Hello,

We supply logistics systems to hospital groups. We need a delivery robot with a locked cabinet and an open rack, to carry ward supplies and medicines between departments. We expect to take 100 a year, at a middle price.

Each trip carries 12 kg locked and four separate open loads of 12 kg, 60 kg in all. Open goods come in boxes of 350 x 250 x 150 mm. The locked space should hold 40 litres and resist a 250 N pull on its door. A broken half-litre bottle in there must not reach the electronics.

The robot shares corridors and lifts with beds, so keep it within 850 mm long, 500 mm wide and 1,350 mm high. It must turn round inside a 900 mm circle. Empty, it may weigh 80 kg. It travels at 1.2 m/s and, once braking on level floor, stops within 0.5 m with a full load. It meets 5 degree ramps, 10 mm door sills and 35 mm lift gaps, with any load. A 100 N push at the top, from any side, must not tip it, full or empty.

It works ten hours on a charge, driving half of that time, and recharges within five. Our docks are fixed: two sprung contacts, 92 and 127 mm above the floor, giving 8 A to a 24 V battery. Protective stops must reach PL d of ISO 13849-1. Staff must be able to push a dead robot away and open its cabinet. Everything is wiped daily with disinfectant.

We understand that you have the usual machining, sheet metal, welding, printing and electronics in house, and suppliers for moulding, casting, extrusion, forming, rubber and coating.

Regards,
Head of product, ward logistics

## Design

## What the corridor and the load ask for

I plan for 60 kg empty. Early part estimates run nearer 70 kg, so drive and frame are sized for 130 kg full.

- **Ramp:** 130 x 9.81 x sin 5° = 111 N, plus 2% rolling drag of 26 N, is 137 N.
- **Stop:** 1.2 m/s in 0.5 m is 1.44 m/s², or 187 N at the floor.
- **Energy:** 52 W standing and 42 W more while driving average 73 W. Ten hours take 730 Wh.
- **Push:** 100 N at 1.2 m is 120 N m, against a narrow base.

## Five choices that fix the shape

| Choice | Taken | Rejected, and why |
|---|---|---|
| Goods | Cabinet in front, rack behind | Rack on top of a cabinet: on this base 40 litres are only about 150 mm high. Staff would stoop to them, and all four open loads would stand 150 mm higher over a narrow base |
| Drive axle | Mid-length; turns in a circle of about 790 mm | Near the tail: the front corners sweep about 1,300 mm |
| Keeping grip | Each drive wheel and rear caster share a rocker | Rigid axle: a sill can hang a drive wheel in the air. Springs alone: the tyres' load does not grow with the cargo, so 187 N of braking at a friction of 0.6 needs 312 N on them at all times, over half of the empty weight |
| Motors | In the wheel hubs | A 120 mm gearmotor inboard of the wheel would end 28 mm from the centre line, inside the 140 mm wide battery |
| Covers | Vacuum-formed shells | Injection moulding: tools for metre-high shells cannot be spread over 100 a year |

The result is 748 x 450 x 1,200 mm over bumpers and top rail.

## Rockers that load the tyres with the cargo

Each rocker pivots 175 mm behind the axle, under the middle of the shelves. Rack load therefore goes into the pivots and takes nothing off the front casters. With the rear caster trailing, its contact is 275 mm behind the axle, so the tyre takes (275 - 175) / 275 = 36% of the pivot's load. A spring adds to this: compressed by 22 mm at 3.4 N/mm, it presses with about 75 N. I estimate 450 N on both tyres when full, which gives 270 N of grip at a friction of 0.6.

The rocker swings 4 degrees each way, or 12 mm at the wheel, between rubber stops. It turns in two bronze bushes on a fixed 12 mm pin. The floor carries about 460 N under each rocker; even all of that on 2 x 12 x 12 mm is 1.6 MPa.

## Torque at the wheels

A 150 mm wheel turns at 153 rpm for 1.2 m/s, which a hub motor gives without gears. Two motors at their rated 6.5 N m push with 2 x 6.5 / 0.075 = 173 N, against 137 N on the ramp. Braking at 8 N m a wheel, below the 16 N m peak, gives 213 N and stops 130 kg in 0.44 m.

The hubs hold spring-applied brakes. A knob in the tail pulls both off by cable, so that a dead robot rolls.

## From the shelves to the floor

A 4 mm steel chassis plate and a 4 mm aluminium deck, 100 mm apart, are tied by pillars and pivot posts into a stiff base. Two webs rise from the deck to a platform, which carries the tower frame and the rack's feet. The front casters hang under steel bridges whose feet run on under the pillars, so a sill's blow enters the frame rather than the bare plate. The battery lies low, its underside level with the chassis plate's.

## Lockable, washable, with a pan for spills

The cabinet is 302 x 259 x 657 mm inside, about 51 litres before fittings. Its welded floor pan has a 30 mm sill and holds about 2.3 litres on a level floor. A gasketed hatch in the floor reaches the control board.

A solenoid latch holds the door, and a key frees it without power. A slotted stay stops the door at 105 degrees, and its friction washers hold it where it is left on floors of up to 3 degrees.

The rack's rims and rails share one bend radius. Between a guard rail and the next shelf's rim, at least 197 mm stay open for a 150 mm box.

## Pieces and how they are made

| Family | Material | Process, and what it asks of the shape |
|---|---|---|
| Skirt, front and side shells | ABS, 5 and 7 mm before forming | Vacuum forming, drilling, routing: draft of 1.2 to 1.5 degrees, large radii |
| Door surround | ABS, 3 mm before forming | Vacuum formed, painted |
| Door face, ring | Acrylic | Laser cut; the light ring is routed |
| Blocks, bezels, pocket inserts, corner liners | PA12 | Powder printed in mixed lots; no tools |
| Chassis, platform, caster bridges and arms | S355, 3 to 8 mm | Laser cut, the bridges bent; coated |
| Necks, tower frame | S235 sheet, 20 x 1.2 mm tube | Cut, welded; neck holes drilled after welding, so that distortion does not move them |
| Deck, battery tray, head tray, door panel | 5052 | Laser cut, bent where needed, clinch nuts |
| Wheel carriers, pivot posts, pillars | 6061 | Milled, or sawn and tapped |
| Cabinet | 304, mostly 1 mm | Cut, bent, welded, polished |
| Rack | 304 tube, rod and sheet | Sawn or bent, TIG welded, polished; closed bars need vents |
| Hinge pins, stay bushes | 42CrMo4, 303 | Turned |
| Mats, gaskets | EPDM, foam | Cut from sheet |
| Three circuit boards | FR4 | Etched, reflowed |

Bought: hub motors, casters, battery, dual driver, safety controller, contactor, computer, lidar, camera, sonars, cliff sensors, screen, latch, switches and bumpers.

## Power, stops and moving leads

The battery stores 25.6 V x 32 Ah = 819 Wh, of which I count on 740. Two brass strips in the tail meet the dock.

Stop buttons, bumpers and the lidar's field output go to a two-channel safety controller. It opens the driver's safe-torque-off inputs, the brakes' supply and the contactor. The lidar is blind to the rear, so reversing is held to 0.1 m/s and used only to dock or get free.

Motor leads and brake cables loop to the rockers. The main harness climbs the tower's rear posts. The door's lead twists along the hinge axis. Fittings on the side shells have plugs, with enough slack to hold a shell 200 mm off while they are parted.

## Building it, and reaching it again

1. Fit casters, pillars and rockers to the chassis, then close the base with the deck and its electronics.
2. Lower the skirt; bolt on the tower, then the computer and front shell.
3. Slide in the cabinet with its door, close the side shells, bolt on the rack.
4. From below, fit lidar, hub motors and battery.

The last group needs the most service and comes out without touching the covers. The skirt is the exception: it comes off only after the tower.

## Against the brief

- **Size and turning:** met as drawn, 748 x 450 x 1,200 mm and a circle of about 790 mm; to be checked again with the wheels further out and the scanner's slot in the nose.
- **Mass:** as drawn, met at the planned 60 kg, and still at 70 kg, against 80 kg. The larger wheels, 40 Ah pack and scanner add to this; to be worked out again with them, then weighed.
- **Payload:** four shelves and the cabinet at 12 kg each; to be load tested.
- **Boxes, locked volume:** met, 396 x 367 mm shelves, 197 mm opening and about 51 litres before fittings, or 49 above a grid at the present sill's height.
- **Spill:** not shown yet. By calculation half a litre stays in during stops on the motors, but only while no goods stand in the pan, and on the ramp by a mere 6%, without surge. Behind a 14 mm sill the pan would hold only about a third of a litre nose down on a 5 degree ramp, and the rest would meet the door's gasket. A stop at 213 / 130 = 1.64 m/s² tilts the liquid further, to a slope of 1.64 / 9.81 = 0.167. The sill is therefore 30 mm high: in that stop it holds 302 x 30² / (2 x 0.167) mm³ = 0.81 litre. Nose down on the ramp the slope becomes 0.167 + tan 5° = 0.255, and 0.53 litre stays in. The full 213 N would stop an empty robot at 213 / 60 = 3.55 m/s² and leave only 0.38 litre in the pan, so the driver must be set to keep to 1.64 m/s² with any load. The spring-applied brakes alone may stop it harder, and above 2.67 m/s² on the level, or 2.67 - 9.81 x tan 5° = 1.81 m/s² down the ramp, less than half a litre stays in. Stopping a full load within 0.5 m asks 187 N of them, which is 187 / 60 = 3.1 m/s² on an empty robot if its tyres grip. The sill must therefore rise further, by a height to be worked out with the surge. Goods that cover half of the pan's floor leave room for only 0.53 / 2 = 0.27 litre in a stop on the ramp. A wire grid must therefore carry them above the sill; 302 x 259 x 627 mm, about 49 litres, remain over it at the present sill, and 0.8 litre less for each 10 mm that the sill rises. Seams, hatch, gasket and the liquid's surge in both kinds of stop are to be tested.
- **Door pull:** 250 N at the edge is 295 N at the striker, which reaches 163 MPa, below the 205 MPa or so at which 304 yields. Latch and panel are to be tested.
- **Speed, ramp:** met by calculation, 1.2 m/s at 153 rpm and 173 N against 137 N.
- **Stop:** 0.44 m on the motors by calculation; grip to be tested. Protective stops use the spring-applied brakes alone, which need 187 x 0.075 / 2 = 7 N m a wheel; their torque must still be specified, and such a stop tested.
- **35 mm gap:** not shown. A 75 mm caster sinks 4.3 mm and rolls out against 17.5 / 33.2 = 0.53 of its load: when full, 185 N in front and 248 N behind, close to the 270 N of grip. With only the cabinet loaded, the tyres carry 0.36 x 48 x 9.81 = 170 N less and grip with about 168 N, so the front casters then need a run-up. The larger wheels must be worked out for the gap too; to be tested with each load.
- **10 mm sill:** missed when only the cabinet is loaded, as I expect the tyres to slip. With other loads it needs a run-up: about 350 N on the front casters asks for 325 N, above the 270 N of grip; to be tested. The rear casters carry 2 x 460 - 450 = 470 N when full, and ask for 436 N. The robot needs larger wheels at both ends and stiffer rocker springs, worked out for the cabinet load alone and for the full load; such springs let the front lift sooner under a full rack.
- **100 N push:** missed from the side when empty. 60 x 9.81 x 0.155 / 1.2 = 76 N tips it; full, at 120 kg, 152 N. Casters swung inward by their 20 mm trail can cut this to 56 and 113 N. Even casters 25 mm further out give only 88 N. With the casters swung inward, ballast would need about 46 kg and break the mass limit. Omni wheels, whose contact does not swing, must replace the casters, and every wheel must bear at least 120 / (60 x 9.81) = 0.204 m from the centre line. Their fit within 500 mm and their way over gaps are to be worked out. Lengthwise it leans on to the rockers' stops first; to be tested.
- **Ten hours:** missed once the pack wears. New, it gives 740 / 73 = 10.1 h, to be tested; worn to 90%, 0.9 x 740 / 73 = 9.1 h. A 40 Ah pack is needed, changed once it is worn to 90%: it then still holds 36 Ah, or 11.4 h, which leaves some power for the safety scanner, at some cost in weight and with a larger bay, which is to be worked out between the casters and the pivot posts.
- **Recharge:** the 740 Wh used are 29 Ah. Switched off, 8 A return them in 3.6 h; left on, the robot takes 2 A of that, which makes 4.8 h. A new 40 Ah pack run flat needs 36 Ah: 4.5 h switched off but 6 h left on, so it must then charge switched off. To be tested.
- **Dock:** met, strips at 92 and 127 mm.
- **PL d:** missed. The safety controller is specified for it, but the lidar, which guards the way ahead, is not. A safety laser scanner rated PL d must take its place; being larger, it needs a new slot in the nose, whose height and place are to be worked out. The whole stop circuit is to be assessed.
- **Disinfectant:** open. Alcohol can craze acrylic and ABS, so the buyer must name the agents; to be tested with them, and any plastic that fails replaced.
- **Dead robot:** brake knob and key provided; pushing effort to be tested.
- **Price:** not costed.

One more trade-off: with a full rack and an empty cabinet, I expect the front casters to lift above 1.8 m/s² or 10.5 degrees. The driver must therefore be set to speed up at no more than 0.5 m/s²: up a 5 degree ramp this acts like 0.5 + 9.81 x sin 5° = 1.36 m/s² on the level. With the stiffer springs the front lifts sooner, so this limit is to be worked out again with them.

The model that follows does not yet have the larger wheels and stiffer springs, the omni wheels, every wheel set further out, the 40 Ah pack, the safety scanner, the pan's grid or its higher sill. It must not be released before it has them all: as drawn, the robot can fall on someone or run into them.

design.py (build123d, millimetres) builds the pieces and their assembly, and ends with product, the parts list, where each made piece names the folder of its shop programs. Its other words: bodies: what moves as one, the first standing still; joins: how the copies of a body hold; joints: a tree, each at 0 in the pose drawn; after: joints that move first; holds_by: the pair that keeps a setting, or hand, or load; stops: copies that meet at the end of a range; loops: pins that close a linkage; rolls: how it runs on the floor; springs: their two ends; cables: drawn only; order: each copy with the way it comes from, and how far; show: about six seconds of the product at work; along: threaded on before the wire is fixed; carries: the load of its use; yearly: how many are made in a year; spec: the ratings, loads, sizes and flows of such a product; drives: what moves each axis; tools: tool points with their payload. Part 1 of 4:

FILE: design.py
import functools
from math import atan2, cos, radians, sin, sqrt, tan

from build123d import *

# Hospital supply robot. The nose points to -x; the origin lies on the floor under the middle of the drive axle.

SIDES = (-1, 1)  # left, right
UP, DOWN, FORE, AFT, LEFT, RIGHT = (0, 0, 1), (0, 0, -1), (-1, 0, 0), (1, 0, 0), (0, -1, 0), (0, 1, 0)
CLEAR = {3: 3.4, 4: 4.5, 5: 5.5, 6: 6.6, 8: 9}  # ISO 273 clearance holes
CLINCH_HOLE, STANDOFF_HOLE = {4: 5.4, 5: 6.4, 6: 8.7, 8: 10.5}, {3: 4.2}  # seats of self-clinching parts
LOOSE, WIDE_WASHER = {4: 8, 6: 10}, {4: (4.3, 12, 1.6), 6: (6.4, 17, 3)}  # holes with 2 of play each way, where weldments meet, under DIN 7349 washers
EDGE_BREAK = 0.3  # chamfer on the cut edges of the large plates that a hand meets

# ---------------------------------------------------------------- sizes: skirt
SHEET, SIDE_SHEET, WALL = 5, 7, 2.9  # ABS before vacuum forming (the side shells draw 2.4 to 1) and, on average, after it
SCRAP = 8  # a forming tool runs on past its trim line
SKIRT_L, SKIRT_W, SKIRT_R, BOW_R = 730, 432, 90, 1100
SKIRT_Z, SKIRT_DRAFT, SHOULDER_R = 38, 1.5, 10
NOSE_Z, HOOD_Z = 137, 150  # the skirt's top at the nose and at the axle
PLINTH_Z, PLINTH_LEAN, PLINTH_R, PLINTH_BLEND, PLINTH_LEDGE = 174, 33, 7, 18, 4
HATCH_INSET = 10  # opening under the neck
BUMPER_X, BUMPER_Z0, BUMPER_Z1, BUMPER_T, BUMPER_LEAD_X = 227, 46, 73, 9, 245
PLUG_HOLE = {2: 12, 4: 14}  # holes that pass a plug of so many ways
SONAR_X, SONAR_Z, SONAR_NOSE_Z, SONAR_D, SONAR_PITCH = 155, 104, 94, 17, 21.5
SONAR_HOLE, SONAR_DEPTH, BEZEL_L, BEZEL_W, BEZEL_T = 17.5, 14, 52, 29, 1.2
LIDAR_X, LIDAR_BASE_D, LIDAR_HEAD_D, LIDAR_TOP, LIDAR_PITCH, LIDAR_HOLE = -262, 52, 42, 195, 28, 56
LIDAR_SCREW_X, LIDAR_SCREW_Y, DECK_NOSE, DECK_FORK_X = -245, 42, -275, -215  # the lidar drops out of the deck's fork on its plate
SKIRT_BLOCK_X, SKIRT_BLOCK_Y = 185, 198  # bonded blocks
STRIP_L, STRIP_W, STRIP_T, STRIP_X, STRIP_ZS, STUD_Y = 100, 12, 1.5, 368, (92, 127), 30  # charging strips
BOSS_HOLE, BOSS_END_X = 9.5, 356  # the charging block's bosses
STRIP_NUT_H, TERMINAL_T, TERMINAL_L, LOCK_WASHER_T = 3.2, 0.8, 16, 0.5  # a ring terminal and a spring washer lie between two nuts
BREAKER_Y, BREAKER_Z, PANEL_HOLE = 85, 108, 22.3  # main switch (IEC 60947-5-1 panel hole) and, opposite, brake release
BRANCH_Y, BRANCH_ZS, BRANCH_HOLE = 120, (94, 118), 12.2  # breakers of the charge and logic branches

# ---------------------------------------------------------------- sizes: body
WAIST_W, WAIST_TAIL, WAIST_R = 394, 347, 85
WEDGE_TIP, WEDGE_END, WEDGE_R = -326, -105, 55  # the wedge above and below the lidar slot
NECK_TIP, NECK_END, NECK_R = -238, -66, 25
NECK_Z, CEILING_Z, BELLY_Z, BLEND_R = 175, 196, 209, 6
NOTCH_X, NOTCH_W, NOTCH_Z = -182, 4, 186  # in the upper edge of the slot's liner, on both sides
BODY_W, BODY_R, BODY_DRAFT = 420, 40, 1.2
FRONT_X, BACK_X, TAIL_X, TAIL_R = -310, -34, 369, 98
CORNER_T, CORNER_ZS, CORNER_SWEEP, CORNER_FOOT_R = 3, (222, 260), 80, 77  # liners behind the tail's corners, with a blunt foot
SEAM_X, SEAM_GAP = -153, 0.5  # the seam behind the screen runs on down the side
LAP_T, LAP_BOND, LAP_REACH, SEAM_STRIP_W, SEAM_STRIP_ZS = 2, 0.15, 8, 30, (262, 1110)  # strips behind the seams
HOOK_ZS, GUTTER_XS, GUTTER_DEPTH, RIDGE_HALF, RIDGE_END_X = (330, 590, 850, 1085), (-162, -140), 8, 18, 350
TOP_Z, STEP_Z, STEP_R, STEP_BLEND = 1181, 271, 12, 5
SLOPE, BROW_Z, BROW_R, CROWN_R = 50, 1012, 70, 46
CHIN_Z, CHIN_SLOPE, CHIN_R, JAW_R = 229, 12, 46, 300
OVERRUN = 20  # the right half is drawn past the middle, then trimmed
SCREEN_W, SCREEN_Z0, SCREEN_Z1, SCREEN_UP = 224, 1040, 1158, 116  # _UP: along the slope from the brow
SCREEN_EAR_Y, SCREEN_EAR_PITCH, SCREEN_BLOCK_H = 125, 44, 9
GLASS, GLASS_BORDER, GLASS_GAP, SCREEN_GASKET_T = (234, 166), 5, 1, 1.5
FITTING_Y, BUTTON_UP, PRINT_UP, FITTING_HOLE = 140, 178, 63, 16.2
CAMERA_W, CAMERA_H, CAMERA_Z, CAMERA_X0, CAMERA_X1, CAMERA_SCREW_Y = 90, 15, 1013.5, -300, -272, 20
CAMERA_WINDOW, CAMERA_RECESS = (110, 25), (102, 19)
LENS_YS, LENS_D = (-28, 8, 20, 32), 8
CAMERA_BEZEL_X, COLLAR_T = -290, 6
GRILLE_X, GRILLE_Z, GRILLE_ROWS = -253, 706, (3, 4, 5, 6, 7, 6, 7, 6, 7, 6, 5, 4, 3)
GRILLE_PITCH, GRILLE_RISE, GRILLE_SLOT = 10.4, 5, (6, 2.5)
SPEAKER_Y, SPEAKER_EARS = 195, 84
POCKET_XS, POCKET_Z0, POCKET_Z1, POCKET_TOP, POCKET_FOOT = (-119, 155), 220, 238, 44, 50
GRIP_Y0, GRIP_Y1, GRIP_Z, GRIP_H, GRIP_FLOOR_X = -194, -180, 904, 54, -291
BAND_X, BAND_Z, BAND_H, BAND_T, BAND_LEAD_X = 55, 184, 15, 1.5, 80
LAMP_X, LAMP_D, LAMP_LEAD_Y = -105, 32, 9
STOP_X, STOP_Z, CUP_HOLE, CUP_DEPTH, CUP_T = -200, 1020, 50, 10, 3  # stop button on the right side, sunk inside the bumpers' line
ROOF_BUTTON_X, ROOF_STOP_Y, RESET_Y = -93, 62, 130  # second stop button and reset on the roof, in reach from all sides and clear of the goods
DISH_HOLE, DISH_FLOOR_D, DISH_DEPTH, DISH_FLANGE = 80, 52, 15, 4  # the mushroom stands 6 above the roof
KEY_X, KEY_Z = -185, 1078  # cabinet key on the right side

# ---------------------------------------------------------------- sizes: door and cabinet
DOOR_W, DOOR_Z0, DOOR_Z1, DOOR_R = 376, 245, 996, 60
DOOR_BACK, DOOR_FRONT, DOOR_EDGE_R, DOOR_CHIN, DOOR_DRAFT = -316, -341, 22, 9, 2
DOOR_SHEET, DOOR_WALL, BOND, SURROUND_PLAY, PANEL_T = 3, 2.7, 0.15, 0.5, 2
FACE_W, FACE_Z0, FACE_Z1, FACE_R, FACE_T = 300, 312, 966, 42, 2
PINHOLE, PINHOLE_D = (-145, 680), 3
RING_Z, RING_D, RING_BORE, RING_FLANGE_D = 642, 84, 74, 92
READER_Y, READER_Z, READER_W, READER_H = -74, 911, 86, 66
DOOR_BLOCK_Y, DOOR_BLOCK_ZS = 135, (335, 560, 935)
HINGE_X, HINGE_Y, HINGE_ZS, LEAF_T, EYE_R, PIN_D, DOOR_SWING = -326, 178, (380, 840), 8, 4.5, 4, 105
HINGE_BUSH_D, HINGE_FLANGE_T, ARM_Y, ARM_END_X, ARM_SCREW_XS, LUG_SCREW_YS = 6, 1, 135, -270, (-300, -280), (110, 171)
CABINET_HALF, CABINET_X0, CABINET_X1, CABINET_Z0, CABINET_Z1, LINER_T = 152, -312, -52, 273, 960, 1
TRAY_LIP, FLOOR_LIP, CABINET_FLOOR_Z, CABINET_SHELF_Z, SHELF_FRONT, CABINET_SCREW_Y = 15, 31, 288, 600, -288, 60
CABINET_BAR_W, CABINET_PAD_W, CABINET_BAR_T, MOUTH_GASKET_T = 12, 50, 3, 3
SERVICE_XS, SERVICE_HALF, SERVICE_LAP, SERVICE_SCREW_XS = (-188, -74), 62, 8, (-175, -87)  # the floor's window over the control board
HATCH_T, HATCH_GASKET_T, HATCH_GAP, CABINET_STRIP = 1.5, 3, 2, (140, 18)
OPENING_HALF, OPENING_R, GASKET_W, GASKET_LIP = 157, 6, 10, 0.8
LATCH_X, LATCH_Y, LATCH_Z, LATCH_STROKE = -291, -132, 687, 10
LATCH_SCREW_X, LATCH_SCREW_ZS, LATCH_SET, LATCH_FLANGE_T = -269, (642, 677), 1.5, 2
STRIKER_Z, STRIKER_T, STRIKER_W, STRIKER_SCREW_ZS = 689, 3, 22, (705, 718)
STAY_ON_DOOR, STAY_ON_SHELF, STAY_W, STAY_T, STAY_BUSH_D, STAY_PLAY = (-301, 38), (-266, 10), 18, 3, 8, 0.4
STAY_PLATE_D, STAY_PLATE_T, STAY_FLANGE_T, STAY_BRACKET_W, STAY_SCREW_Y, STAY_SCREW_Z = 32, 2, 1.5, 60, 20, 615
NYLON_T, WAVE_T = 1.6, 0.8  # the stay's friction washers as fitted
LEAD_HOLE, LEAD_X, LEAD_Y, LATCH_LEAD_Z, DOOR_LEAD_Z, TWIST_Z = 22, -227, 140, 661, 834, 650

# ---------------------------------------------------------------- sizes: rack
RACK_X0, RACK_X1, RACK_HALF, RACK_R = -32, 361, 204, 98  # front face; centre line of the rails
SHELF_ZS, GUARD_RISE, BASKET_ZS = (278, 527, 776, 1034), 41, (1045, 1120, 1195)
RIM_D, RAIL_D, POST_D, STANCHION_D = 12, 10, 12, 8
UPRIGHT, UPRIGHT_Z0, UPRIGHT_Z1, CAP_T, BASKET_BAR = 20, 270, 1040, 2, 12
RACK_WALL, POST_WALL, SHELF_T, MAT_T, VENT_D, MITRE = 1, 1.5, 1.2, 1.5, 3.2, 45
POST_X, POST_Y, STANCHION_X = 354, 100, 222
BAR_ZS, RACK_BOLT_Y, RACK_BOLT_DROP, RACK_TAB = (284, 520, 769, 1028), 120, 28, 30  # cross bars, and the tabs under the middle two
FOOT_XS, FOOT_Y, FOOT_D = (25, 328), 120, 22  # the rear feet stand close to the posts

# ---------------------------------------------------------------- sizes: running gear
WHEEL_D, TYRE_W, HUB_D, WHEEL_Y = 150, 44, 106, 170
AXLE_D, AXLE_FLATS, RELEASE_Z = 16, 14, 116  # the hub motor's flatted axle and the release lever of its brake
SHEATH_X, SHEATH_STOP_L, SHEATH_STOP_T, SHEATH_SCREW_X, SHEATH_SCREW_Y = 80, 30, 3, 100, 9  # the abutment of the lever's Bowden cable
ADJUSTER_L, ADJUSTER_HEAD, ADJUSTER_OUT, THIN_NUT_H = 22, 10, 8, 3
# On each side a rocker carries the drive wheel and the rear caster, so that the tyres take 35 to 40% of the weight, empty or loaded.
# Its pivot stands under the middle of the shelves: their load takes nothing off the front casters, which stay down to 1.8 m/s2 or 10.5 degrees
PIVOT_X, ROCKER_SWING = 175, 4  # 15 each way between the drive wheel and the casters' line; the foot of a 5 degree ramp asks for 11
PIVOT_D, PIVOT_L, PIVOT_PLAY, PIVOT_POST = 12, 80, 0.2, (30, 20)
PIVOT_PIN_D = PIVOT_D - 0.03  # f7, a running fit in the bushes
BUSH_D, BUSH_L, BUSH_FLANGE_D, BUSH_FLANGE_T = 16, 12, 22, 2
CARRIER_XS, CARRIER_W, CARRIER_R, CARRIER_Y, CARRIER_Z = (-32, 198), 36, 6, 119, 61
CLAMP_L, CLAMP_T, CLAMP_SCREW_X, CLAMP_SCREW_Y, CARRIER_TAP = 48, 8, 15, 9, 17
CASTER_ARM_T, CASTER_ARM_SCREW_XS, CASTER_ARM_SCREW_Y = 8, (135, 190), 9
SPRING_X, SPRING_D, SPRING_WIRE, SPRING_COILS, SPRING_FREE = 40, 28, 2.5, 7, 68  # 75 N as fitted and 43 N at full droop; it adds 46 N to the tyre's load
BUFFER_D, BUFFER_T, BUMP_STOP_H = 20, 5, 18
CASTER_D, CASTER_TRAIL, CASTER_H, CASTER_PITCH, CASTER_SEAT = 75, 20, 100, 46, 66
CASTER_XS, CASTER_Y = (-255, 255), 135
BRIDGE_T, BRIDGE_W, BRIDGE_LEG, BRIDGE_FOOT, BRIDGE_SCREW_XS, BRIDGE_SCREW_Y = 5, 70, 66, 175, (90, 108), 22  # from the caster's axis
BRIDGE_BEND_R, SEAT_HOLE = 10, 40  # a hole lightens each caster's seat

# ---------------------------------------------------------------- sizes: frame and electrics
CHASSIS_Z, CHASSIS_T, CHASSIS_INSET, CASTER_WELL_D = 42, 4, 8, 130
CLIFF_X, CLIFF_Y = 328, 160  # cliff sensors look down through the chassis's corners, outside the casters' track: they meet an edge 90 before a caster, at any angle
SIDE_WINDOW_XS, SIDE_WINDOW_YS = (92, 150), (148, 196)
DECK_Z, DECK_T, DECK_HALF, DECK_TAIL = 146, 4, 140, 305
PILLAR_XS, PILLAR_D, PILLAR_TAP, PIVOT_POST_TAP, NECK_NUT_XS, DOWEL_X, DOWEL_D = (-128, -92), 16, 22, 18, (75, 148), 112, 6
BATTERY_X0, BATTERY_X1, BATTERY_W, BATTERY_H = -188, 112, 140, 96
STRAP_XS, STRAP_W, STRAP_SCREW_Y, STRAP_T, PAD_T, PAD_SQUEEZE = (-125, 85), 24, 85, 2, 3, 1
TRAY_T, TRAY_HALF, TRAY_SCREW_XS, BAY_XS, BAY_HALF = 2.5, 96, (-165, 55), (-194, 146), 75  # the battery goes in from below on its tray
FUSE_Y, FUSE_Z, FUSE_PITCH, END_WINDOW_XS, END_WINDOW_HALF = 20, 66, 84, ((-325, -222), (170, 330)), 55
PLATE_T, PLATFORM_Z, WEB_Y, WEB_X0, WEB_X1 = 3, 250, 97, -104, 300  # neck and platform
DOWEL_HOLE, STOP_NUT_HOLE = 6.3, 16  # in the necks' flanges
DRIP_XS, DRIP_T = (-35, 297), 1
TUBE, TUBE_WALL, TOWER_XS, TOWER_Y, TOWER_TOP = 20, 1.2, (-250, -56), 165, 982
TIE_ZS, TIE_H, BOSS_D = (*[z - RACK_BOLT_DROP for z in BAR_ZS[1:3]], 940), 30, 16  # ties across the rear posts
TAB_ZS, TAB_SCREW_Y, SHELL_SCREW_Y, STEP_SCREW_XS = (330, 900), 190, 146, (110, 240)
SHELL_HOLE, WASHER_D, WASHER_T = 5.5, 9, 0.8  # room to set the shells' seams, under ISO 7089 washers
RISER_XS, RISER_DS, RISER_Y, COMB_ZS = (-78, -70, -61, -52), (3, 4, 3, 5), 186, (300, 640, 950)  # cables up the rear posts
HEAD_T, HEAD_SCREW_XS = 2, (-215, -91)
COMPUTER_X, COMPUTER_L, COMPUTER_W, COMPUTER_H, COMPUTER_SCREW = -138, 124, 170, 48, (42, 93)
ANTENNA_X, ANTENNA_Y = 10, 60  # on the computer
PLUG_W, PLUG_H, PLUG_NOSE, PLUG_GRIP, SOCKET_L, SOCKET_PAD, SOCKET_AXIS = {2: 3.9, 4: 6.9}, 8, 8, 9, 17, 18, 6.5  # in-line plugs of so many ways at 3 mm pitch
HEAD_SOCKET_X, HEAD_SOCKET_YS, LAMP_SOCKET_AT, LIGHT_SOCKET_X = -117, (150, 130, 110), (-150, -135), -10  # their mouths: side stop, reset, roof stop; lamp; tail lights
DRIVER_X, DRIVER_SCREW, CONTACTOR_X, CONTACTOR_SCREW_Y = 244, (30, 69), 112, 27
SAFETY_X, SAFETY_SCREW = 42, (20, 52)
REAR_GROMMETS, FRONT_GROMMETS, MOTOR_GROMMETS = [(165, y) for y in (-60, 0, 60)], [(-90, -76), (-90, 76)], [(45, -79), (45, 79)]
GROMMET_HOLE = 26
BOARD_T, BOARD_R, BOARD_HOLE, BOARD_EDGE, BOARD_LIFT, RING_BOARD_LIFT = 1.6, 3, 3.2, 5, 8, 6
POWER_X, POWER_BOARD, CONTROL_X, CONTROL_BOARD, RING_BOARD = -35, (60, 130), -114, (80, 96), (100, 124)
POWER_SOCKETS = {"supply": (23, 22), "charge": (20, 44), "battery": (-20, 44), "safety": (24, 2), "driver": (24, -15),
                 "lidar": (-24, 6), "control": (-24, 20), "head": (-12, -58)}
CONTROL_SOCKETS = {"supply": (33, 10), "drive": (33, -8), "head": (16, -41), "latch": (33, -26), "door": (16, 41), "left light": (-33, -22),
                   "right light": (33, 27), "left sonar": (-8, -41), "right sonar": (-8, 41), "front sonar": (-33, 20)}
RING_SOCKETS = {"harness": (-22, 55), "reader": (22, 55)}

# ---------------------------------------------------------------- sizes that follow
DRAFT = tan(radians(BODY_DRAFT))
AXLE_Z = WHEEL_D / 2
FLOOR_Z, DECK_TOP, PLATFORM_TOP = CHASSIS_Z + CHASSIS_T, DECK_Z + DECK_T, PLATFORM_Z + PLATE_T
PILLAR_Z = FLOOR_Z + BRIDGE_T  # the pillars stand on the bridges' feet
CARRIER_H = CASTER_H - CARRIER_Z  # the caster's arm lies on the carrier's top
PIVOT_POST_Y = CARRIER_W / 2 + BUSH_FLANGE_T + PIVOT_PLAY + PIVOT_POST[1] / 2  # from the middle of the carrier
CLAMP_TOP = AXLE_Z - AXLE_FLATS / 2
CLAMP_SEAT = CLAMP_TOP - CARRIER_Z + 0.5  # the clamp stops short of this face, so that it grips the axle
RECESS_L, GROOVE_W = CLAMP_L + 2, AXLE_D + 0.2
AXLE_END = WHEEL_Y - CARRIER_Y + CARRIER_W / 2 + 2  # from the middle of the wheel
RELEASE_Y = WHEEL_Y - AXLE_END + CARRIER_W + 6  # the middle of a brake's release lever
TRAY_Z, FUSE_X = CHASSIS_Z - TRAY_T, BATTERY_X1 + 0.5 + TRAY_T
BOARD_Z, HEAD_TOP = DECK_TOP + BOARD_LIFT, TOWER_TOP + HEAD_T
TIE_X = TOWER_XS[1] + TUBE / 2  # the ties' front face
TAB_X = TOWER_XS[0] + TUBE / 2 - PLATE_T  # the tabs' front face
PANEL_X = DOOR_BACK - PANEL_T  # the door panel's front face
MOUTH_X = CABINET_X0 - LINER_T  # the front face of the frame round the cabinet's mouth
DOOR_SKIN = DOOR_WALL + BOND
SURROUND_X = DOOR_FRONT + DOOR_SKIN  # what is bonded inside the surround starts here
RAIL_X0 = RACK_X0 + UPRIGHT
UPRIGHT_Y = RACK_HALF + RIM_D / 2 - UPRIGHT / 2
SLOPE_NORMAL = (-sin(radians(SLOPE)), 0, cos(radians(SLOPE)))
SLOPE_PLANE = Plane((FRONT_X, 0, BROW_Z), LEFT, SLOPE_NORMAL)
DOOR_PLANE = Plane((0, 0, 0), LEFT, FORE)  # x to the robot's left, y up, z forward


# ================================================================ modelling helpers
def at(point, up=UP, across=None):
    """The place of a piece: its origin, its z axis, and its x axis if that matters."""
    return Location(Plane(point, x_dir=across, z_dir=up))


def grid(xs, ys):
    return [(x, y) for x in xs for y in ys]


def both(size):
    return (-size, size)


def block(x0, x1, y0, y1, z0, z1, mode=Mode.ADD):
    """A box between two corners."""
    with Locations(((x0 + x1) / 2, (y0 + y1) / 2, (z0 + z1) / 2)):
        Box(abs(x1 - x0), abs(y1 - y0), abs(z1 - z0), mode=mode)


def rod(start, way, d, length, mode=Mode.ADD):
    """A cylinder from a point along a direction."""
    with Locations(at(start, way)):
        Cylinder(d / 2, length, align=(Align.CENTER, Align.CENTER, Align.MIN), mode=mode)


def bore(start, way, d, depth):
    rod(start, way, d, depth, Mode.SUBTRACT)


def holes(d, points):
    """Round holes in the open sketch."""
    with Locations(*points):
        Circle(d / 2, mode=Mode.SUBTRACT)


def window(x0, x1, y0, y1, radius, mode=Mode.SUBTRACT):
    """A rectangle with round corners in the open sketch."""
    with Locations(((x0 + x1) / 2, (y0 + y1) / 2)):
        RectangleRounded(abs(x1 - x0), abs(y1 - y0), radius, mode=mode)


def trim(point, normal, wall=0):
    """Cuts away what lies beyond a plane, or beyond a wall's thickness inside it."""
    split(bisect_by=Plane(point, z_dir=normal).offset(-wall), keep=Keep.BOTTOM)


def turned(profile):
    """A piece revolved about z from its (radius, z) outline."""
    with BuildPart() as piece:
        with BuildSketch(Plane.XZ):
            Polygon(*profile, align=None)
        revolve(axis=Axis.Z)
    return piece.part


def ring(inner, outer, z0, z1):
    return turned([(inner / 2, z0), (outer / 2, z0), (outer / 2, z1), (inner / 2, z1)])


def bent_section(corners, thickness, radius=None):
    """The section of sheet bent along a centre line; the inside radius is one thickness, unless it is given."""
    with BuildSketch() as section:
        with BuildLine():
            FilletPolyline(*corners, radius=(radius or thickness) + thickness / 2)
        trace(line_width=thickness)
    return section.sketch


def square_tube(size, wall, length):
    """Square tube along z, from z = 0."""
    with BuildPart() as tube:
        with BuildSketch():
            RectangleRounded(size, size, 1.5 * wall)
            RectangleRounded(size - 2 * wall, size - 2 * wall, 0.5 * wall, mode=Mode.SUBTRACT)
        extrude(amount=length)
    return tube.part


def facing(x, y, z, within=5):
    return lambda f: f.geom_type == GeomType.PLANE and f.normal_at().get_angle(Vector(x, y, z)) < within


def between(shape, first, second):
    """The edges at which a face of the first kind meets one of the second."""
    others = {e for f in shape.faces() if second(f) for e in f.edges()}
    return [e for f in shape.faces() if first(f) and not second(f) for e in f.edges() if e in others]


def creases(shape):
    """The edges at which two faces meet at an angle."""
    faces = [(f, set(f.edges())) for f in shape.faces()]
    normals = [(e, [f.normal_at(e @ 0.5) for f, rim in faces if e in rim]) for e in shape.edges()]
    return [e for e, n in normals if len(n) == 2 and n[0].get_angle(n[1]) > 4]


def half_creases(shape):
    """The creases of a right half, without those of its cut face."""
    return [e for e in creases(shape) if e.center().Y > 1 - OVERRUN]


# ================================================================ the outer forms
def bowed_plan(nose, tail, width, radius, inset=0):
    """A plan with straight sides, bowed ends and round corners."""
    half, bow = width / 2 - inset, BOW_R - inset
    sag = bow - sqrt(bow**2 - half**2)
    with BuildSketch() as plan:
        with BuildLine():
            rear = ThreePointArc((tail - inset - sag, -half), (tail - inset, 0), (tail - inset - sag, half))
            front = ThreePointArc((nose + inset + sag, half), (nose + inset, 0), (nose + inset + sag, -half))
            Line(rear @ 1, front @ 0)
            Line(front @ 1, rear @ 0)
        make_face()
        fillet(plan.vertices(), radius - inset)
    return plan.sketch


def skirt_plan(inset=0):
    return bowed_plan(-SKIRT_L / 2, SKIRT_L / 2, SKIRT_W, SKIRT_R, inset)


def waist_plan(inset=0):
    return bowed_plan(-2 * WAIST_TAIL, WAIST_TAIL, WAIST_W, WAIST_R, inset)


def wedge_plan(tip, end, tip_r, end_r, inset=0):
    """The waist's plan, pointed toward the nose."""
    angle = atan2(WAIST_W / 2, end - tip)
    point = tip + inset / sin(angle)
    flank = point + WAIST_W / tan(angle)
    with BuildSketch() as plan:
        add(waist_plan(inset))
        Polygon((point, 0), (flank, -WAIST_W), (SKIRT_L, -WAIST_W), (SKIRT_L, WAIST_W), (flank, WAIST_W), align=None, mode=Mode.INTERSECT)
        if end_r:
            fillet(plan.vertices().sort_by(Axis.X)[1:3], end_r - inset)
        fillet(plan.vertices().sort_by(Axis.X)[0], tip_r - inset)
    return plan.sketch


@functools.cache
def skirt_form(wall=0):
    """The skirt as a solid: its outside, or with a wall the room inside it."""
    root, reach = 120, 0.6 * SKIRT_L
    end_z = HOOD_Z - (HOOD_Z - NOSE_Z) * (2 * reach / SKIRT_L) ** 2
    spread = PLINTH_LEDGE + (PLINTH_Z - root) * tan(radians(PLINTH_LEAN)) - wall / cos(radians(PLINTH_LEAN))
    with BuildPart() as top:
        with BuildSketch(Plane.XZ):
            with BuildLine():
                hood = ThreePointArc((-reach, end_z - wall), (0, HOOD_Z - wall), (reach, end_z - wall))
                Polyline(hood @ 0, (-reach, 0), (reach, 0), hood @ 1)
            make_face()
        extrude(amount=SKIRT_W, both=True)
        with BuildSketch(Plane.XY.offset(root)):
            add(wedge_plan(WEDGE_TIP, WEDGE_END, WEDGE_R, WEDGE_R, -spread))
        extrude(amount=PLINTH_Z - wall - root, taper=PLINTH_LEAN)
        foot = [e for e in creases(top.part) if abs(e.center().Y) < 0.7 * SKIRT_W and abs(e.center().X) < reach - 30 and e.center().Z < HOOD_Z + 1]
        fillet(foot, PLINTH_BLEND + wall)
        fillet(top.faces().sort_by(Axis.Z)[-1].edges(), PLINTH_R - wall)
    with BuildPart() as form:
        with BuildSketch(Plane.XY.offset(SKIRT_Z - SCRAP)):
            add(skirt_plan(wall - SCRAP * tan(radians(SKIRT_DRAFT))))
        extrude(amount=PLINTH_Z, taper=SKIRT_DRAFT)
        add(top.part, mode=Mode.INTERSECT)
        fillet([e for e in creases(form.part) if e.center().Z > root], SHOULDER_R - wall)
    return form.part


@functools.cache
def neck_form(wall, bottom=None):
    """The wedge over the lidar slot and, down to a bottom, the waist behind the slot; right half."""
    top = BELLY_Z + BODY_R
    with BuildPart() as neck:
        with BuildSketch(Plane.XY.offset(NECK_Z)):
            add(wedge_plan(WEDGE_TIP, WEDGE_END, WEDGE_R, WEDGE_R, wall))
        extrude(amount=top - NECK_Z)
        trim((SEAM_X, 0, CEILING_Z), (-DRAFT, DRAFT, -1), wall)
        trim((0, 0, 0), AFT)
        if bottom is not None:
            with BuildSketch(Plane.XY.offset(bottom)):
                add(wedge_plan(NECK_TIP, NECK_END, NECK_R, 0, wall))
            extrude(amount=top - bottom)
        trim((0, -OVERRUN, 0), LEFT)
        if bottom is not None:
            ceiling = lambda f: facing(*DOWN)(f) and f.center().Z > NECK_Z
            liner = lambda f: f.bounding_box().min.Z < NECK_Z and f.center().Z > bottom + 1 and f.center().X < NECK_END and f.center().Y > 1 - OVERRUN
            fillet(between(neck.part, ceiling, liner), BLEND_R + wall)
        fillet([e for e in half_creases(neck.part) if (bottom or 0) + 1 < e.center().Z < BELLY_Z and e.center().X < -1], BLEND_R - wall)
    return neck.part


@functools.cache
def side_form(wall=0, drop=SCRAP):
    """The right half of the tower's rear and of the tail as a solid; it runs on past the seam and by a drop below the waist."""
    nose = SEAM_X - 250
    kept = lambda edges: [e for e in edges if e.center().X > nose + 30]
    with BuildPart() as form:
        with BuildSketch(Plane.XY.offset(CEILING_Z)):
            add(bowed_plan(2 * nose, TAIL_X, BODY_W, TAIL_R, wall))
        extrude(amount=TOP_Z)
        trim((0, -OVERRUN, 0), LEFT)
        trim((nose, 0, 0), (-1, 0.1, 0))
        trim((0, 0, TOP_Z), (0, DRAFT, 1), wall)
        trim((0, 0, BELLY_Z), (0, DRAFT, -1), wall)
        with BuildPart(mode=Mode.SUBTRACT) as bay:
            block(BACK_X - 20, 2 * TAIL_X, -BODY_W, BODY_W, STEP_Z - 20, 2 * TOP_Z)
            trim((BACK_X, 0, 0), (-1, -DRAFT, 0), -wall)
            trim((0, 0, STEP_Z), (0, -DRAFT, -1), -wall)
            fillet(between(bay.part, facing(*FORE), facing(*DOWN)), STEP_BLEND + wall)
        rim = kept(half_creases(form.part))
        fillet([e for e in rim if e.center().Z < BELLY_Z + 10 or e.center().Z > TOP_Z - 10 and e.center().X < BACK_X - 20], BODY_R - wall)
        fillet(kept(half_creases(form.part)), STEP_R - wall)
        add(neck_form(wall, NECK_Z - drop))
        fillet([e for e in kept(half_creases(form.part)) if e.center().Z > NECK_Z], BLEND_R + wall)
    return form.part


@functools.cache
def front_form(wall=0):
    """The tower's front as a solid; it runs on past the seam."""
    chin_lean = tan(radians(CHIN_SLOPE))
    with BuildPart() as form:
        block(FRONT_X + wall, BACK_X, -OVERRUN, BODY_W, NECK_Z, TOP_Z + 20)
        trim((SEAM_X, BODY_W / 2, 0), (-DRAFT, 1, 0), wall)
        trim((0, 0, TOP_Z), (0, DRAFT, 1), wall)
        trim((SEAM_X, 0, BELLY_Z), (-DRAFT, DRAFT, -1), wall)
        trim((FRONT_X, 0, BROW_Z), SLOPE_NORMAL, wall)
        trim((FRONT_X, 0, CHIN_Z), (-chin_lean, DRAFT, -1), wall)
        slope, chin = facing(*SLOPE_NORMAL), facing(-chin_lean, 0, -1)
        for first, second, radius in ((slope, facing(*UP), CROWN_R), (slope, facing(*FORE), BROW_R), (chin, facing(*DOWN), JAW_R), (chin, facing(*FORE), CHIN_R)):
            fillet(between(form.part, first, second), radius - wall)
        fillet([e for e in half_creases(form.part) if e.center().X < BACK_X - 1], BODY_R - wall)
        add(neck_form(wall))
        trim((SEAM_X + SCRAP + 2, 0, 0), AFT)
        fillet([e for e in half_creases(form.part) if e.center().X < SEAM_X + SCRAP], BLEND_R + wall)
        trim((0, 0, 0), LEFT)
        mirror(about=Plane.XZ)
    return form.part


def door_outline(inset=0):
    """The door's rim, as (y, z)."""
    with BuildSketch() as outline:
        window(-DOOR_W / 2 + inset, DOOR_W / 2 - inset, DOOR_Z0 + inset, DOOR_Z1 - inset, DOOR_R - inset, Mode.ADD)
    return outline.sketch


@functools.cache
def door_form(wall=0):
    """The door's surround as a solid; it runs on past the rim."""
    chin = (-1, 0, -tan(radians(DOOR_CHIN)))
    with BuildPart() as form:
        with BuildSketch(Plane.YZ.offset(DOOR_BACK + 2 * SCRAP)):
            add(door_outline(wall - 2 * SCRAP * tan(radians(DOOR_DRAFT))))
        extrude(amount=DOOR_FRONT - DOOR_BACK - 3 * SCRAP, taper=DOOR_DRAFT)
        with BuildPart(mode=Mode.INTERSECT) as cheek:
            block(DOOR_FRONT + wall, 0, -DOOR_W, DOOR_W, 0, 2 * DOOR_Z1)
            trim((DOOR_FRONT, 0, FACE_Z0 - 8), chin, wall)
            fillet(between(cheek.part, facing(*FORE, 1), facing(*chin, 1)), 80 - wall)
        fillet([e for e in creases(form.part) if e.center().X < DOOR_BACK], DOOR_EDGE_R - wall)
    return form.part


# ================================================================ places on the covers
def skirt_lean(z):
    return (z - SKIRT_Z) * tan(radians(SKIRT_DRAFT))


def on_skirt(x, side, z):
    """A plane on the skirt's flat side, facing out."""
    return Plane((x, side * (SKIRT_W / 2 - skirt_lean(z)), z), AFT, (0, side, tan(radians(SKIRT_DRAFT))))


def on_skirt_end(end, y, z):
    """A plane on the skirt's bowed nose (-1) or tail (1), facing out."""
    reach = sqrt((BOW_R - skirt_lean(z)) ** 2 - y**2)
    return Plane((end * (SKIRT_L / 2 - BOW_R + reach), y, z), (-y, end * reach, 0), (end * reach, y, BOW_R * tan(radians(SKIRT_DRAFT))))


def on_slope(x, up):
    return SLOPE_PLANE.shift_origin(SLOPE_PLANE.from_local_coords((x, up)))


def on_flank(x, z):
    """A plane on the front shell's right side, facing out."""
    return Plane((x, BODY_W / 2 + (x - SEAM_X) * DRAFT, z), UP, (-DRAFT, 1, 0))


def on_roof(x, y):
    """A plane on the right shell's roof, facing out."""
    return Plane((x, y, TOP_Z - y * DRAFT), AFT, (0, DRAFT, 1))


SONARS = [on_skirt(x, side, SONAR_Z) for side in SIDES for x in both(SONAR_X)] + [on_skirt_end(-1, 0, SONAR_NOSE_Z)]
REAR_SONAR = on_skirt_end(1, 0, sum(STRIP_ZS) / 2)  # between the charging strips
BUMPER_LEADS = [on_skirt(side * BUMPER_LEAD_X, side, (BUMPER_Z0 + BUMPER_Z1) / 2) for side in SIDES]
BRAKE_RELEASE, BREAKER = (on_skirt_end(1, y, BREAKER_Z) for y in both(BREAKER_Y))
CHARGE_BREAKER, LOGIC_BREAKER = BRANCHES = [on_skirt_end(1, BRANCH_Y, z) for z in BRANCH_ZS]
STUDS = grid(both(STUD_Y), STRIP_ZS)
SCREEN = on_slope(0, SCREEN_UP).offset(-WALL)
BUTTON, PRINT_READER = on_slope(FITTING_Y, BUTTON_UP), on_slope(FITTING_Y, PRINT_UP)
STOP_BUTTON, KEY = on_flank(STOP_X, STOP_Z), on_flank(KEY_X, KEY_Z)
ROOF_STOP, RESET = on_roof(ROOF_BUTTON_X, ROOF_STOP_Y), on_roof(ROOF_BUTTON_X, RESET_Y)
LAMP = Plane((LAMP_X, 0, TOP_Z), AFT, (0, -DRAFT, 1))
GRILLE = [(GRILLE_X + (k - (count - 1) / 2) * GRILLE_PITCH, GRILLE_Z + (row - len(GRILLE_ROWS) // 2) * GRILLE_RISE)
          for row, count in enumerate(GRILLE_ROWS) for k in range(count)]
BACK_WASHER_X = BACK_X - (SHELL_SCREW_Y - WASHER_D / 2) * DRAFT  # under the washer's high edge
STEP_WASHER_Z = STEP_Z - (FOOT_Y - WASHER_D / 2) * DRAFT
CAP_Z = UPRIGHT_Z1 - CAP_T


# ================================================================ covers
def skirt_hatch():
    return wedge_plan(NECK_TIP, NECK_END, NECK_R, 2 * HATCH_INSET, HATCH_INSET)


def skirt_holes():
    """The holes drilled in the skirt's walls: a point on the outside, the way in, the diameter."""
    return [*[(p.from_local_coords((x, 0)), -p.z_dir, SONAR_HOLE) for p in [*SONARS, REAR_SONAR] for x in both(SONAR_PITCH / 2)],
            *[(p.origin, -p.z_dir, PLUG_HOLE[4]) for p in BUMPER_LEADS],
            *[(on_skirt_end(1, y, z).origin, Vector(FORE), BOSS_HOLE) for y, z in STUDS],
            *[(p.origin, -p.z_dir, PANEL_HOLE) for p in (BREAKER, BRAKE_RELEASE)],
            *[(p.origin, -p.z_dir, BRANCH_HOLE) for p in BRANCHES]]


def drill_cover(listed):
    for point, way, d in listed:
        bore(point - way * 2, way, d, WALL + 4)


def make_skirt():
    with BuildPart() as skirt:
        add(skirt_form())
        add(skirt_form(WALL), mode=Mode.SUBTRACT)
        trim((0, 0, SKIRT_Z), DOWN)
        with BuildSketch(Plane.XY.offset(PLINTH_Z)):
            add(skirt_hatch())
            with Locations((LIDAR_X, 0)):
                Circle(LIDAR_HOLE / 2)
        extrude(amount=WALL + 1, both=True, mode=Mode.SUBTRACT)
        drill_cover(skirt_holes())
    return skirt.part


def cabinet_opening(grow=0):
    """The opening round the cabinet, as (y, z)."""
    with BuildSketch() as opening:
        window(-OPENING_HALF - grow, OPENING_HALF + grow, CABINET_Z0 - 2 - grow, CABINET_Z1 + 2 + grow, OPENING_R + grow, Mode.ADD)
    return opening.sketch


def grip_outline(grow=0):
    with BuildSketch() as outline:
        window(GRIP_Y0 - grow, GRIP_Y1 + grow, GRIP_Z - GRIP_H / 2 - grow, GRIP_Z + GRIP_H / 2 + grow, 2 + grow, Mode.ADD)
    return outline.sketch


def camera_outline(size, grow=0):
    """A window round the camera, as (y, z)."""
    with BuildSketch() as outline:
        with Locations((0, CAMERA_Z)):
            RectangleRounded(size[0] + 2 * grow, size[1] + 2 * grow, 3 + grow)
    return outline.sketch


def front_windows():
    """Cabinet, screen, camera and finger recess, as (y, z)."""
    with BuildSketch() as windows:
        add(cabinet_opening())
        window(-SCREEN_W / 2, SCREEN_W / 2, SCREEN_Z0, SCREEN_Z1, 3, Mode.ADD)
        add(camera_outline(CAMERA_WINDOW))
        add(grip_outline())
    return windows.sketch


def front_holes():
    return [(p.origin, -p.z_dir, FITTING_HOLE) for p in (BUTTON, PRINT_READER, KEY)]


def make_front_shell():
    with BuildPart() as shell:
        add(front_form())
        add(front_form(WALL), mode=Mode.SUBTRACT)
        trim((SEAM_X - SEAM_GAP / 2, 0, 0), AFT)
        with BuildSketch(Plane.YZ.offset(FRONT_X - 1)):
            add(front_windows())
        extrude(amount=SEAM_X - FRONT_X - 20, mode=Mode.SUBTRACT)
        with BuildSketch(Plane.XZ):
            with Locations(*GRILLE):
                SlotOverall(*GRILLE_SLOT)
        extrude(amount=BODY_W, both=True, mode=Mode.SUBTRACT)
        bore((STOP_X, 0, STOP_Z), RIGHT, CUP_HOLE, BODY_W)
        drill_cover(front_holes())
    return shell.part


def pocket_outline(x, grow=0):
    """A side pocket, as (x, z)."""
    top, foot = POCKET_TOP / 2 + grow, POCKET_FOOT / 2 + grow
    with BuildSketch() as outline:
        Polygon((x - foot, POCKET_Z0 - grow), (x + foot, POCKET_Z0 - grow), (x + top, POCKET_Z1 + grow), (x - top, POCKET_Z1 + grow), align=None)
        fillet(outline.vertices(), 2 + grow)
    return outline.sketch


def side_holes(side):
    """The holes drilled in a side shell"""
    back = lambda y, z, d: (Vector(BACK_X - y * DRAFT, side * y, z), Vector(FORE), d)
    step = lambda x, d: (Vector(x, side * FOOT_Y, STEP_Z - FOOT_Y * DRAFT), Vector(DOWN), d)
    return [*[back(SHELL_SCREW_Y, z, SHELL_HOLE) for z in TIE_ZS],
            *[back(RACK_BOLT_Y, z, BOSS_D + 2) for z in TIE_ZS[:2]],
            *[step(x, SHELL_HOLE) for x in STEP_SCREW_XS],
            *[step(x, FOOT_D + 4) for x in FOOT_XS],
            (Vector(BAND_LEAD_X, side * WAIST_W / 2, BAND_Z), Vector(0, -side, 0), PLUG_HOLE[2]),
            (RESET.origin, -RESET.z_dir, FITTING_HOLE) if side > 0 else (Vector(LAMP_X, -LAMP_LEAD_Y, TOP_Z), Vector(DOWN), PLUG_HOLE[2])]


@functools.cache
def side_shell_blank():
    with BuildPart() as shell:
        add(side_form())
        add(side_form(WALL), mode=Mode.SUBTRACT)
        trim((0, 0, NECK_Z), DOWN)
        trim((0, SEAM_GAP / 2, 0), LEFT)
        trim((SEAM_X + SEAM_GAP / 2, 0, 0), FORE)
        with BuildSketch(Plane.XZ):
            add([pocket_outline(x) for x in POCKET_XS])
        extrude(amount=-BODY_W, mode=Mode.SUBTRACT)
    return shell.part


def make_right_shell():
    with BuildPart() as shell:
        add(side_shell_blank())
        drill_cover(side_holes(1))
        bore(ROOF_STOP.origin + Vector(0, 0, 2), DOWN, DISH_HOLE, WALL + 4)
    return shell.part


def make_left_shell():
    with BuildPart() as shell:
        add(mirror(side_shell_blank(), Plane.XZ, mode=Mode.PRIVATE))
        drill_cover(side_holes(-1))
    return shell.part


def make_right_corner():
    """Bonded behind the tail's corner, where the sheet draws thinnest and trolleys knock"""
    y = BODY_W / 2 - TAIL_R
    x = TAIL_X - BOW_R + sqrt((BOW_R - TAIL_R) ** 2 - y**2)
    low, high = CORNER_ZS
    belly, inner = BELLY_Z + BODY_R + (y + TAIL_R / 2) * DRAFT, BODY_R - WALL - CORNER_T
    with BuildPart() as corner:
        with BuildSketch(Plane((x, y, 0), RIGHT, AFT)):
            Polygon((CORNER_FOOT_R, low), (TAIL_R, low), (TAIL_R, high), (CORNER_FOOT_R, high), align=None)
            holes(2 * inner, [(TAIL_R - BODY_R, belly)])
            with Locations((TAIL_R - BODY_R, belly)):
                Rectangle(inner, BODY_R, align=Align.MIN, mode=Mode.SUBTRACT)
        revolve(axis=Axis((x, y, 0), DOWN), revolution_arc=CORNER_SWEEP)
        add(side_form(WALL), mode=Mode.INTERSECT)
    return corner.part


def make_left_corner():
    with BuildPart() as corner:
        add(mirror(make_right_corner(), Plane.XZ, mode=Mode.PRIVATE))
    return corner.part


def make_seam_strip():
    """Bonded behind the front shell's edge; the side shell laps over its free edge"""
    with BuildPart() as strip:
        with BuildSketch():
            window(LAP_REACH - SEAM_STRIP_W, LAP_REACH, *both((SEAM_STRIP_ZS[1] - SEAM_STRIP_ZS[0]) / 2), 3, Mode.ADD)
        extrude(amount=LAP_T)
    return strip.part


def make_seam_hook():
    """Bonded inside a side shell; as the shell slides forward, its finger goes behind the seam strip and holds the two shells flush"""
    root, face, back = LAP_REACH + 1, -LAP_BOND - LAP_T - 0.2, -5.5
    with BuildPart() as hook:
        with BuildSketch():
            Polygon((root, 0), (root, face), (root - 4, face), (root - 8, face - 1.5), (root - 8, back), (root + 20, back), (root + 20, 0), align=None)
        extrude(amount=12, both=True)
    return hook.part


def roof_gutter(start):
    """Bonded under the right shell's roof, from y = start; it leads what comes through the cross seam down the flank, past the computer."""
    (front, back), t, half = GUTTER_XS, LAP_T, BODY_W / 2 - WALL
    ridge, eaves = (Vector(0, y, TOP_Z - WALL - y * DRAFT) for y in (start, half))
    wall = SEAM_X + 3
    with BuildPart() as gutter:
        with BuildLine():
            FilletPolyline(ridge, eaves, (0, half, SEAM_STRIP_ZS[1] + 2), radius=BODY_R - WALL)
        with BuildSketch(Plane(ridge, AFT, ridge - eaves)):
            Polygon((back, 0), (wall, 0), (wall, t - GUTTER_DEPTH), (front + t, t - GUTTER_DEPTH), (front + t, -3.5), (front, -3.5), (front, -GUTTER_DEPTH),
                    (wall + t, -GUTTER_DEPTH), (wall + t, -t), (back, -t), align=None)
        sweep()
        trim((0, 0, TOP_Z), (0, -DRAFT, 1), WALL)
    return gutter.part


def make_right_gutter():
    return roof_gutter(RIDGE_HALF + SEAM_GAP)


def make_left_gutter():
    """It runs on under the ridge"""
    with BuildPart() as gutter:
        add(mirror(roof_gutter(-RIDGE_HALF), Plane.XZ, mode=Mode.PRIVATE))
    return gutter.part


def make_ridge_strip():
    """Bonded behind the left shell's edge along roof, back wall and step; the right shell laps over it"""
    inset = WALL + RIDGE_HALF * DRAFT + LAP_T / 2
    roof, back, step = TOP_Z - inset, BACK_X - inset, STEP_Z - inset
    with BuildPart() as strip:
        with BuildSketch(Plane.XZ):
            with BuildLine():
                FilletPolyline((GUTTER_XS[1] + 0.5, roof), (back, roof), (back, step), (RIDGE_END_X, step), radius=(STEP_R, STEP_BLEND + LAP_T))
            trace(line_width=LAP_T)
        extrude(amount=RIDGE_HALF, both=True)
        bore((LAMP_X, -LAMP_LEAD_Y, TOP_Z), DOWN, PLUG_HOLE[2], 10)
    return strip.part


def make_screen_gasket():
    """Closed-cell foam between the glass and the shell, squeezed by a third"""
    with BuildPart() as gasket:
        with BuildSketch():
            RectangleRounded(*GLASS, 2)
            RectangleRounded(*[size - 2 * GLASS_BORDER for size in GLASS], 2, mode=Mode.SUBTRACT)
        extrude(amount=SCREEN_GASKET_T)
    return gasket.part


def make_camera_bezel():
    """The light frame round the camera: flush in its window, with a flange that is bonded behind the shell."""
    with BuildPart() as bezel:
        for grow, wall in ((4, WALL), (-0.3, 0)):
            with BuildPart():
                with BuildSketch(Plane.YZ.offset(CAMERA_BEZEL_X)):
                    add(camera_outline(CAMERA_WINDOW, grow))
                extrude(amount=-BODY_R)
                add(front_form(wall), mode=Mode.INTERSECT)
        for x, size in ((CAMERA_BEZEL_X, (CAMERA_W + 2, CAMERA_H + 2)), (CAMERA_X0, CAMERA_RECESS)):
            with BuildSketch(Plane.YZ.offset(x)):
                add(camera_outline(size))
            extrude(amount=-BODY_R, mode=Mode.SUBTRACT)
    return bezel.part

def make_camera_collar():
    """Closed-cell foam behind the bezel; it grips the camera and closes the gap round it"""
    with BuildPart() as collar:
        with BuildSketch():
            add(camera_outline(CAMERA_WINDOW))
            add(camera_outline((CAMERA_W, CAMERA_H), -0.5), mode=Mode.SUBTRACT)
        extrude(amount=COLLAR_T)
    return collar.part


def make_slot_liner():
    """Closes the neck behind the lidar."""
    plan = lambda inset: wedge_plan(NECK_TIP, NECK_END, NECK_R, 0, inset)
    with BuildPart() as liner:
        extrude(plan(0), CEILING_Z - PLINTH_Z - 0.7)
        extrude(plan(HATCH_INSET - 1), BODY_R, mode=Mode.SUBTRACT)
        extrude(Pos(Z=2) * plan(2.5), BODY_R, mode=Mode.SUBTRACT)
        trim((SEAM_X - SEAM_GAP, 0, 0), AFT)
        block(NOTCH_X - NOTCH_W / 2, NOTCH_X + NOTCH_W / 2, -WAIST_W, WAIST_W, NOTCH_Z - PLINTH_Z, BODY_R, Mode.SUBTRACT)
    return liner.part


def make_pocket_insert():
    """Floor and cheeks of a side pocket, bonded behind its window. The floor fills the window and runs out into the belly."""
    belly = (-POCKET_FOOT, BODY_W / 2 - BODY_R, BELLY_Z + BODY_R + (BODY_W / 2 - BODY_R) * DRAFT)
    with BuildPart() as insert:
        for grow, wall in ((4, WALL), (-0.3, 0)):
            with BuildPart():
                with BuildSketch(Plane.XZ.offset(8 - WAIST_W / 2)):
                    add(pocket_outline(0, grow))
                extrude(amount=-BODY_R if wall else -8)
                rod(belly, AFT, 2 * (BODY_R - wall), 2 * POCKET_FOOT, Mode.INTERSECT)
        with BuildSketch(Plane.XZ.offset(-WAIST_W / 2)):
            add(pocket_outline(0))
        extrude(amount=-BODY_R, mode=Mode.SUBTRACT)
    return insert.part


def make_finger_recess():
    """The cup behind the door's free edge."""
    with BuildPart() as cup:
        with BuildSketch(Plane.YZ.offset(GRIP_FLOOR_X + 2)):
            add(grip_outline(4))
        extrude(amount=-BODY_R)
        add(front_form(WALL), mode=Mode.INTERSECT)
        with BuildSketch(Plane.YZ.offset(GRIP_FLOOR_X)):
            add(grip_outline())
        extrude(amount=-BODY_R, mode=Mode.SUBTRACT)
    return cup.part


def make_stop_cup():
    """The stop button's yellow ground; its flange bears on the outside of the shell"""
    hole, outer, floor = PANEL_HOLE / 2, CUP_HOLE / 2 - 0.4, -CUP_DEPTH - CUP_T
    return turned([(hole, floor), (outer, floor), (outer, 0), (outer + 5, 0), (outer + 5, 1.5), (outer - 2, 1.5), (outer - CUP_T, -CUP_DEPTH), (hole, -CUP_DEPTH)])


def make_stop_dish():
    """The roof button's yellow ground, wide enough for a palm; its flange is bonded all round"""
    hole, outer, floor, under = PANEL_HOLE / 2, DISH_HOLE / 2 - 0.4, DISH_FLOOR_D / 2, -DISH_DEPTH - CUP_T
    rim = DISH_HOLE / 2 + DISH_FLANGE
    return turned([(hole, under), (floor + 1.5, under), (outer, -WALL - 1), (outer, 0), (rim, 0), (rim, 1.5), (outer - 1, 1.5), (floor, -DISH_DEPTH), (hole, -DISH_DEPTH)])


def make_sonar_bezel():
    with BuildPart() as bezel:
        with BuildSketch():
            SlotOverall(BEZEL_L, BEZEL_W)
            holes(SONAR_HOLE, grid(both(SONAR_PITCH / 2), [0]))
        extrude(amount=BEZEL_T)
    return bezel.part


def make_print_bezel():
    """The light plate round the fingerprint reader."""
    with BuildPart() as bezel:
        with BuildSketch():
            window(-14, 14, -26, 36, 8, Mode.ADD)
            holes(FITTING_HOLE, [(0, 0)])
        extrude(amount=BEZEL_T)
    return bezel.part


def make_skirt_block():
    """Screwed to the chassis, then bonded in place to the skirt's side"""
    with BuildPart() as part:
        block(-15, 15, -9, 20, 0, 22)
        trim((0, SKIRT_W / 2 - skirt_lean(FLOOR_Z) - SKIRT_BLOCK_Y, 0), (0, 1, tan(radians(SKIRT_DRAFT))), WALL)
        bore((0, 0, 0), UP, 5, 12)
    return part.part


def make_front_block():
    """Screwed to a tab of the tower, then bonded in place to the front shell's side"""
    with BuildPart() as part:
        block(-24, 0, -10, 30, -12, 12)
        trim((SEAM_X - TAB_X, BODY_W / 2 - TAB_SCREW_Y, 0), (-DRAFT, 1, 0), WALL)
        bore((0, 0, 0), FORE, 5, 12)
    return part.part


def shell_pad(height):
    """A pad between the frame and a drafted wall of a side shell, which falls toward +y.
    Pads and hooks are bonded in a jig that holds the shell by its outside, so that the adhesive takes up what the wall's thickness varies."""
    with BuildPart() as pad:
        block(-12, 12, -12, 12, 0, 2 * height)
        trim((0, 0, height), (0, DRAFT, 1))
        bore((0, 0, 0), UP, SHELL_HOLE, 2 * height)
    return pad.part


def make_back_pad():
    return shell_pad(BACK_X - SHELL_SCREW_Y * DRAFT - WALL - TIE_X - PLATE_T)


def make_step_pad():
    return shell_pad(STEP_Z - FOOT_Y * DRAFT - WALL - PLATFORM_TOP)


def make_speaker_boss():
    with BuildPart() as boss:
        rod((0, 0, 0), RIGHT, 14, 20)
        trim((SEAM_X - GRILLE_X, BODY_W / 2 - SPEAKER_Y, 0), (-DRAFT, 1, 0), WALL)
        bore((0, 0, 0), RIGHT, 4, 7)
    return boss.part


def make_screen_block():
    with BuildPart() as part:
        with BuildSketch():
            RectangleRounded(12, SCREEN_EAR_PITCH + 12, 3)
        extrude(amount=-SCREEN_BLOCK_H)
        for y in both(SCREEN_EAR_PITCH / 2):
            bore((0, y, -SCREEN_BLOCK_H), UP, 4, 7)
    return part.part


def make_charging_block():
    """Insulates the two strips in the tail"""
    with BuildPart() as part:
        with BuildSketch(Plane.YZ.offset(STRIP_X + 1)):
            window(-STRIP_L / 2 - 8, STRIP_L / 2 + 8, STRIP_ZS[0] - STRIP_W, STRIP_ZS[1] + STRIP_W, 10, Mode.ADD)
        extrude(amount=-12)
        add(skirt_form(), mode=Mode.SUBTRACT)
        for y, z in STUDS:
            rod((BOSS_END_X, y, z), AFT, BOSS_HOLE - 0.7, STRIP_X - BOSS_END_X)
            bore((BOSS_END_X, y, z), AFT, CLEAR[4], 20)
        for y in both(SONAR_PITCH / 2):
            bore((BOSS_END_X, y, REAR_SONAR.origin.Z), AFT, SONAR_D + 2, 20)
        with BuildSketch(Plane.YZ.offset(STRIP_X)):
            with Locations(*grid([0], STRIP_ZS)):
                SlotOverall(STRIP_L + 0.8, STRIP_W + 0.8)
        extrude(amount=STRIP_T, mode=Mode.SUBTRACT)
    return part.part


def make_charging_strip():
    with BuildPart() as strip:
        with BuildSketch():
            SlotOverall(STRIP_L, STRIP_W)
            holes(4, grid(both(STUD_Y), [0]))
        extrude(amount=STRIP_T)
    return strip.part


# ================================================================ base
SPRINGS, NECK_NUTS = grid([SPRING_X], both(CARRIER_Y)), grid(NECK_NUT_XS, both(CARRIER_Y))
PILLARS, NECK_BOLTS = grid(PILLAR_XS, both(CARRIER_Y)), grid([PILLAR_XS[1], *NECK_NUT_XS], both(CARRIER_Y))
PIVOT_POSTS = [(PIVOT_X, y + v) for y in both(CARRIER_Y) for v in both(PIVOT_POST_Y)]
CASTERS = grid(CASTER_XS, both(CASTER_Y))
CLIFF_SENSORS = grid(both(CLIFF_X), both(CLIFF_Y))
SHEATH_HOLES = grid([SHEATH_SCREW_X], both(SHEATH_SCREW_Y))
CASTER_HOLES = grid(both(CASTER_PITCH / 2), both(CASTER_PITCH / 2))
CASTER_ARM_HOLES = grid(CASTER_ARM_SCREW_XS, both(CASTER_ARM_SCREW_Y))
BRIDGE_HOLES = grid(BRIDGE_SCREW_XS, both(BRIDGE_SCREW_Y))
BRIDGE_PILLAR_HOLES = grid([x - CASTER_XS[0] for x in PILLAR_XS], both(CASTER_Y - CARRIER_Y))
BRIDGE_SCREWS = [(x + u, y + v) for x, y in CASTERS[:2] for u, v in BRIDGE_HOLES]
STRAP_SCREWS, BAY_SCREWS = grid(STRAP_XS, both(STRAP_SCREW_Y)), grid(TRAY_SCREW_XS, both(STRAP_SCREW_Y))
FUSE_STUDS = [(FUSE_Y + y, FUSE_Z) for y in both(FUSE_PITCH / 2)]
SKIRT_SCREWS = grid(both(SKIRT_BLOCK_X), both(SKIRT_BLOCK_Y))
CLAMP_HOLES = grid(both(CLAMP_SCREW_X), both(CLAMP_SCREW_Y))
LIDAR_HOLES = grid(both(LIDAR_PITCH / 2), both(LIDAR_PITCH / 2))
FORK_SCREWS = grid([LIDAR_SCREW_X], both(LIDAR_SCREW_Y))
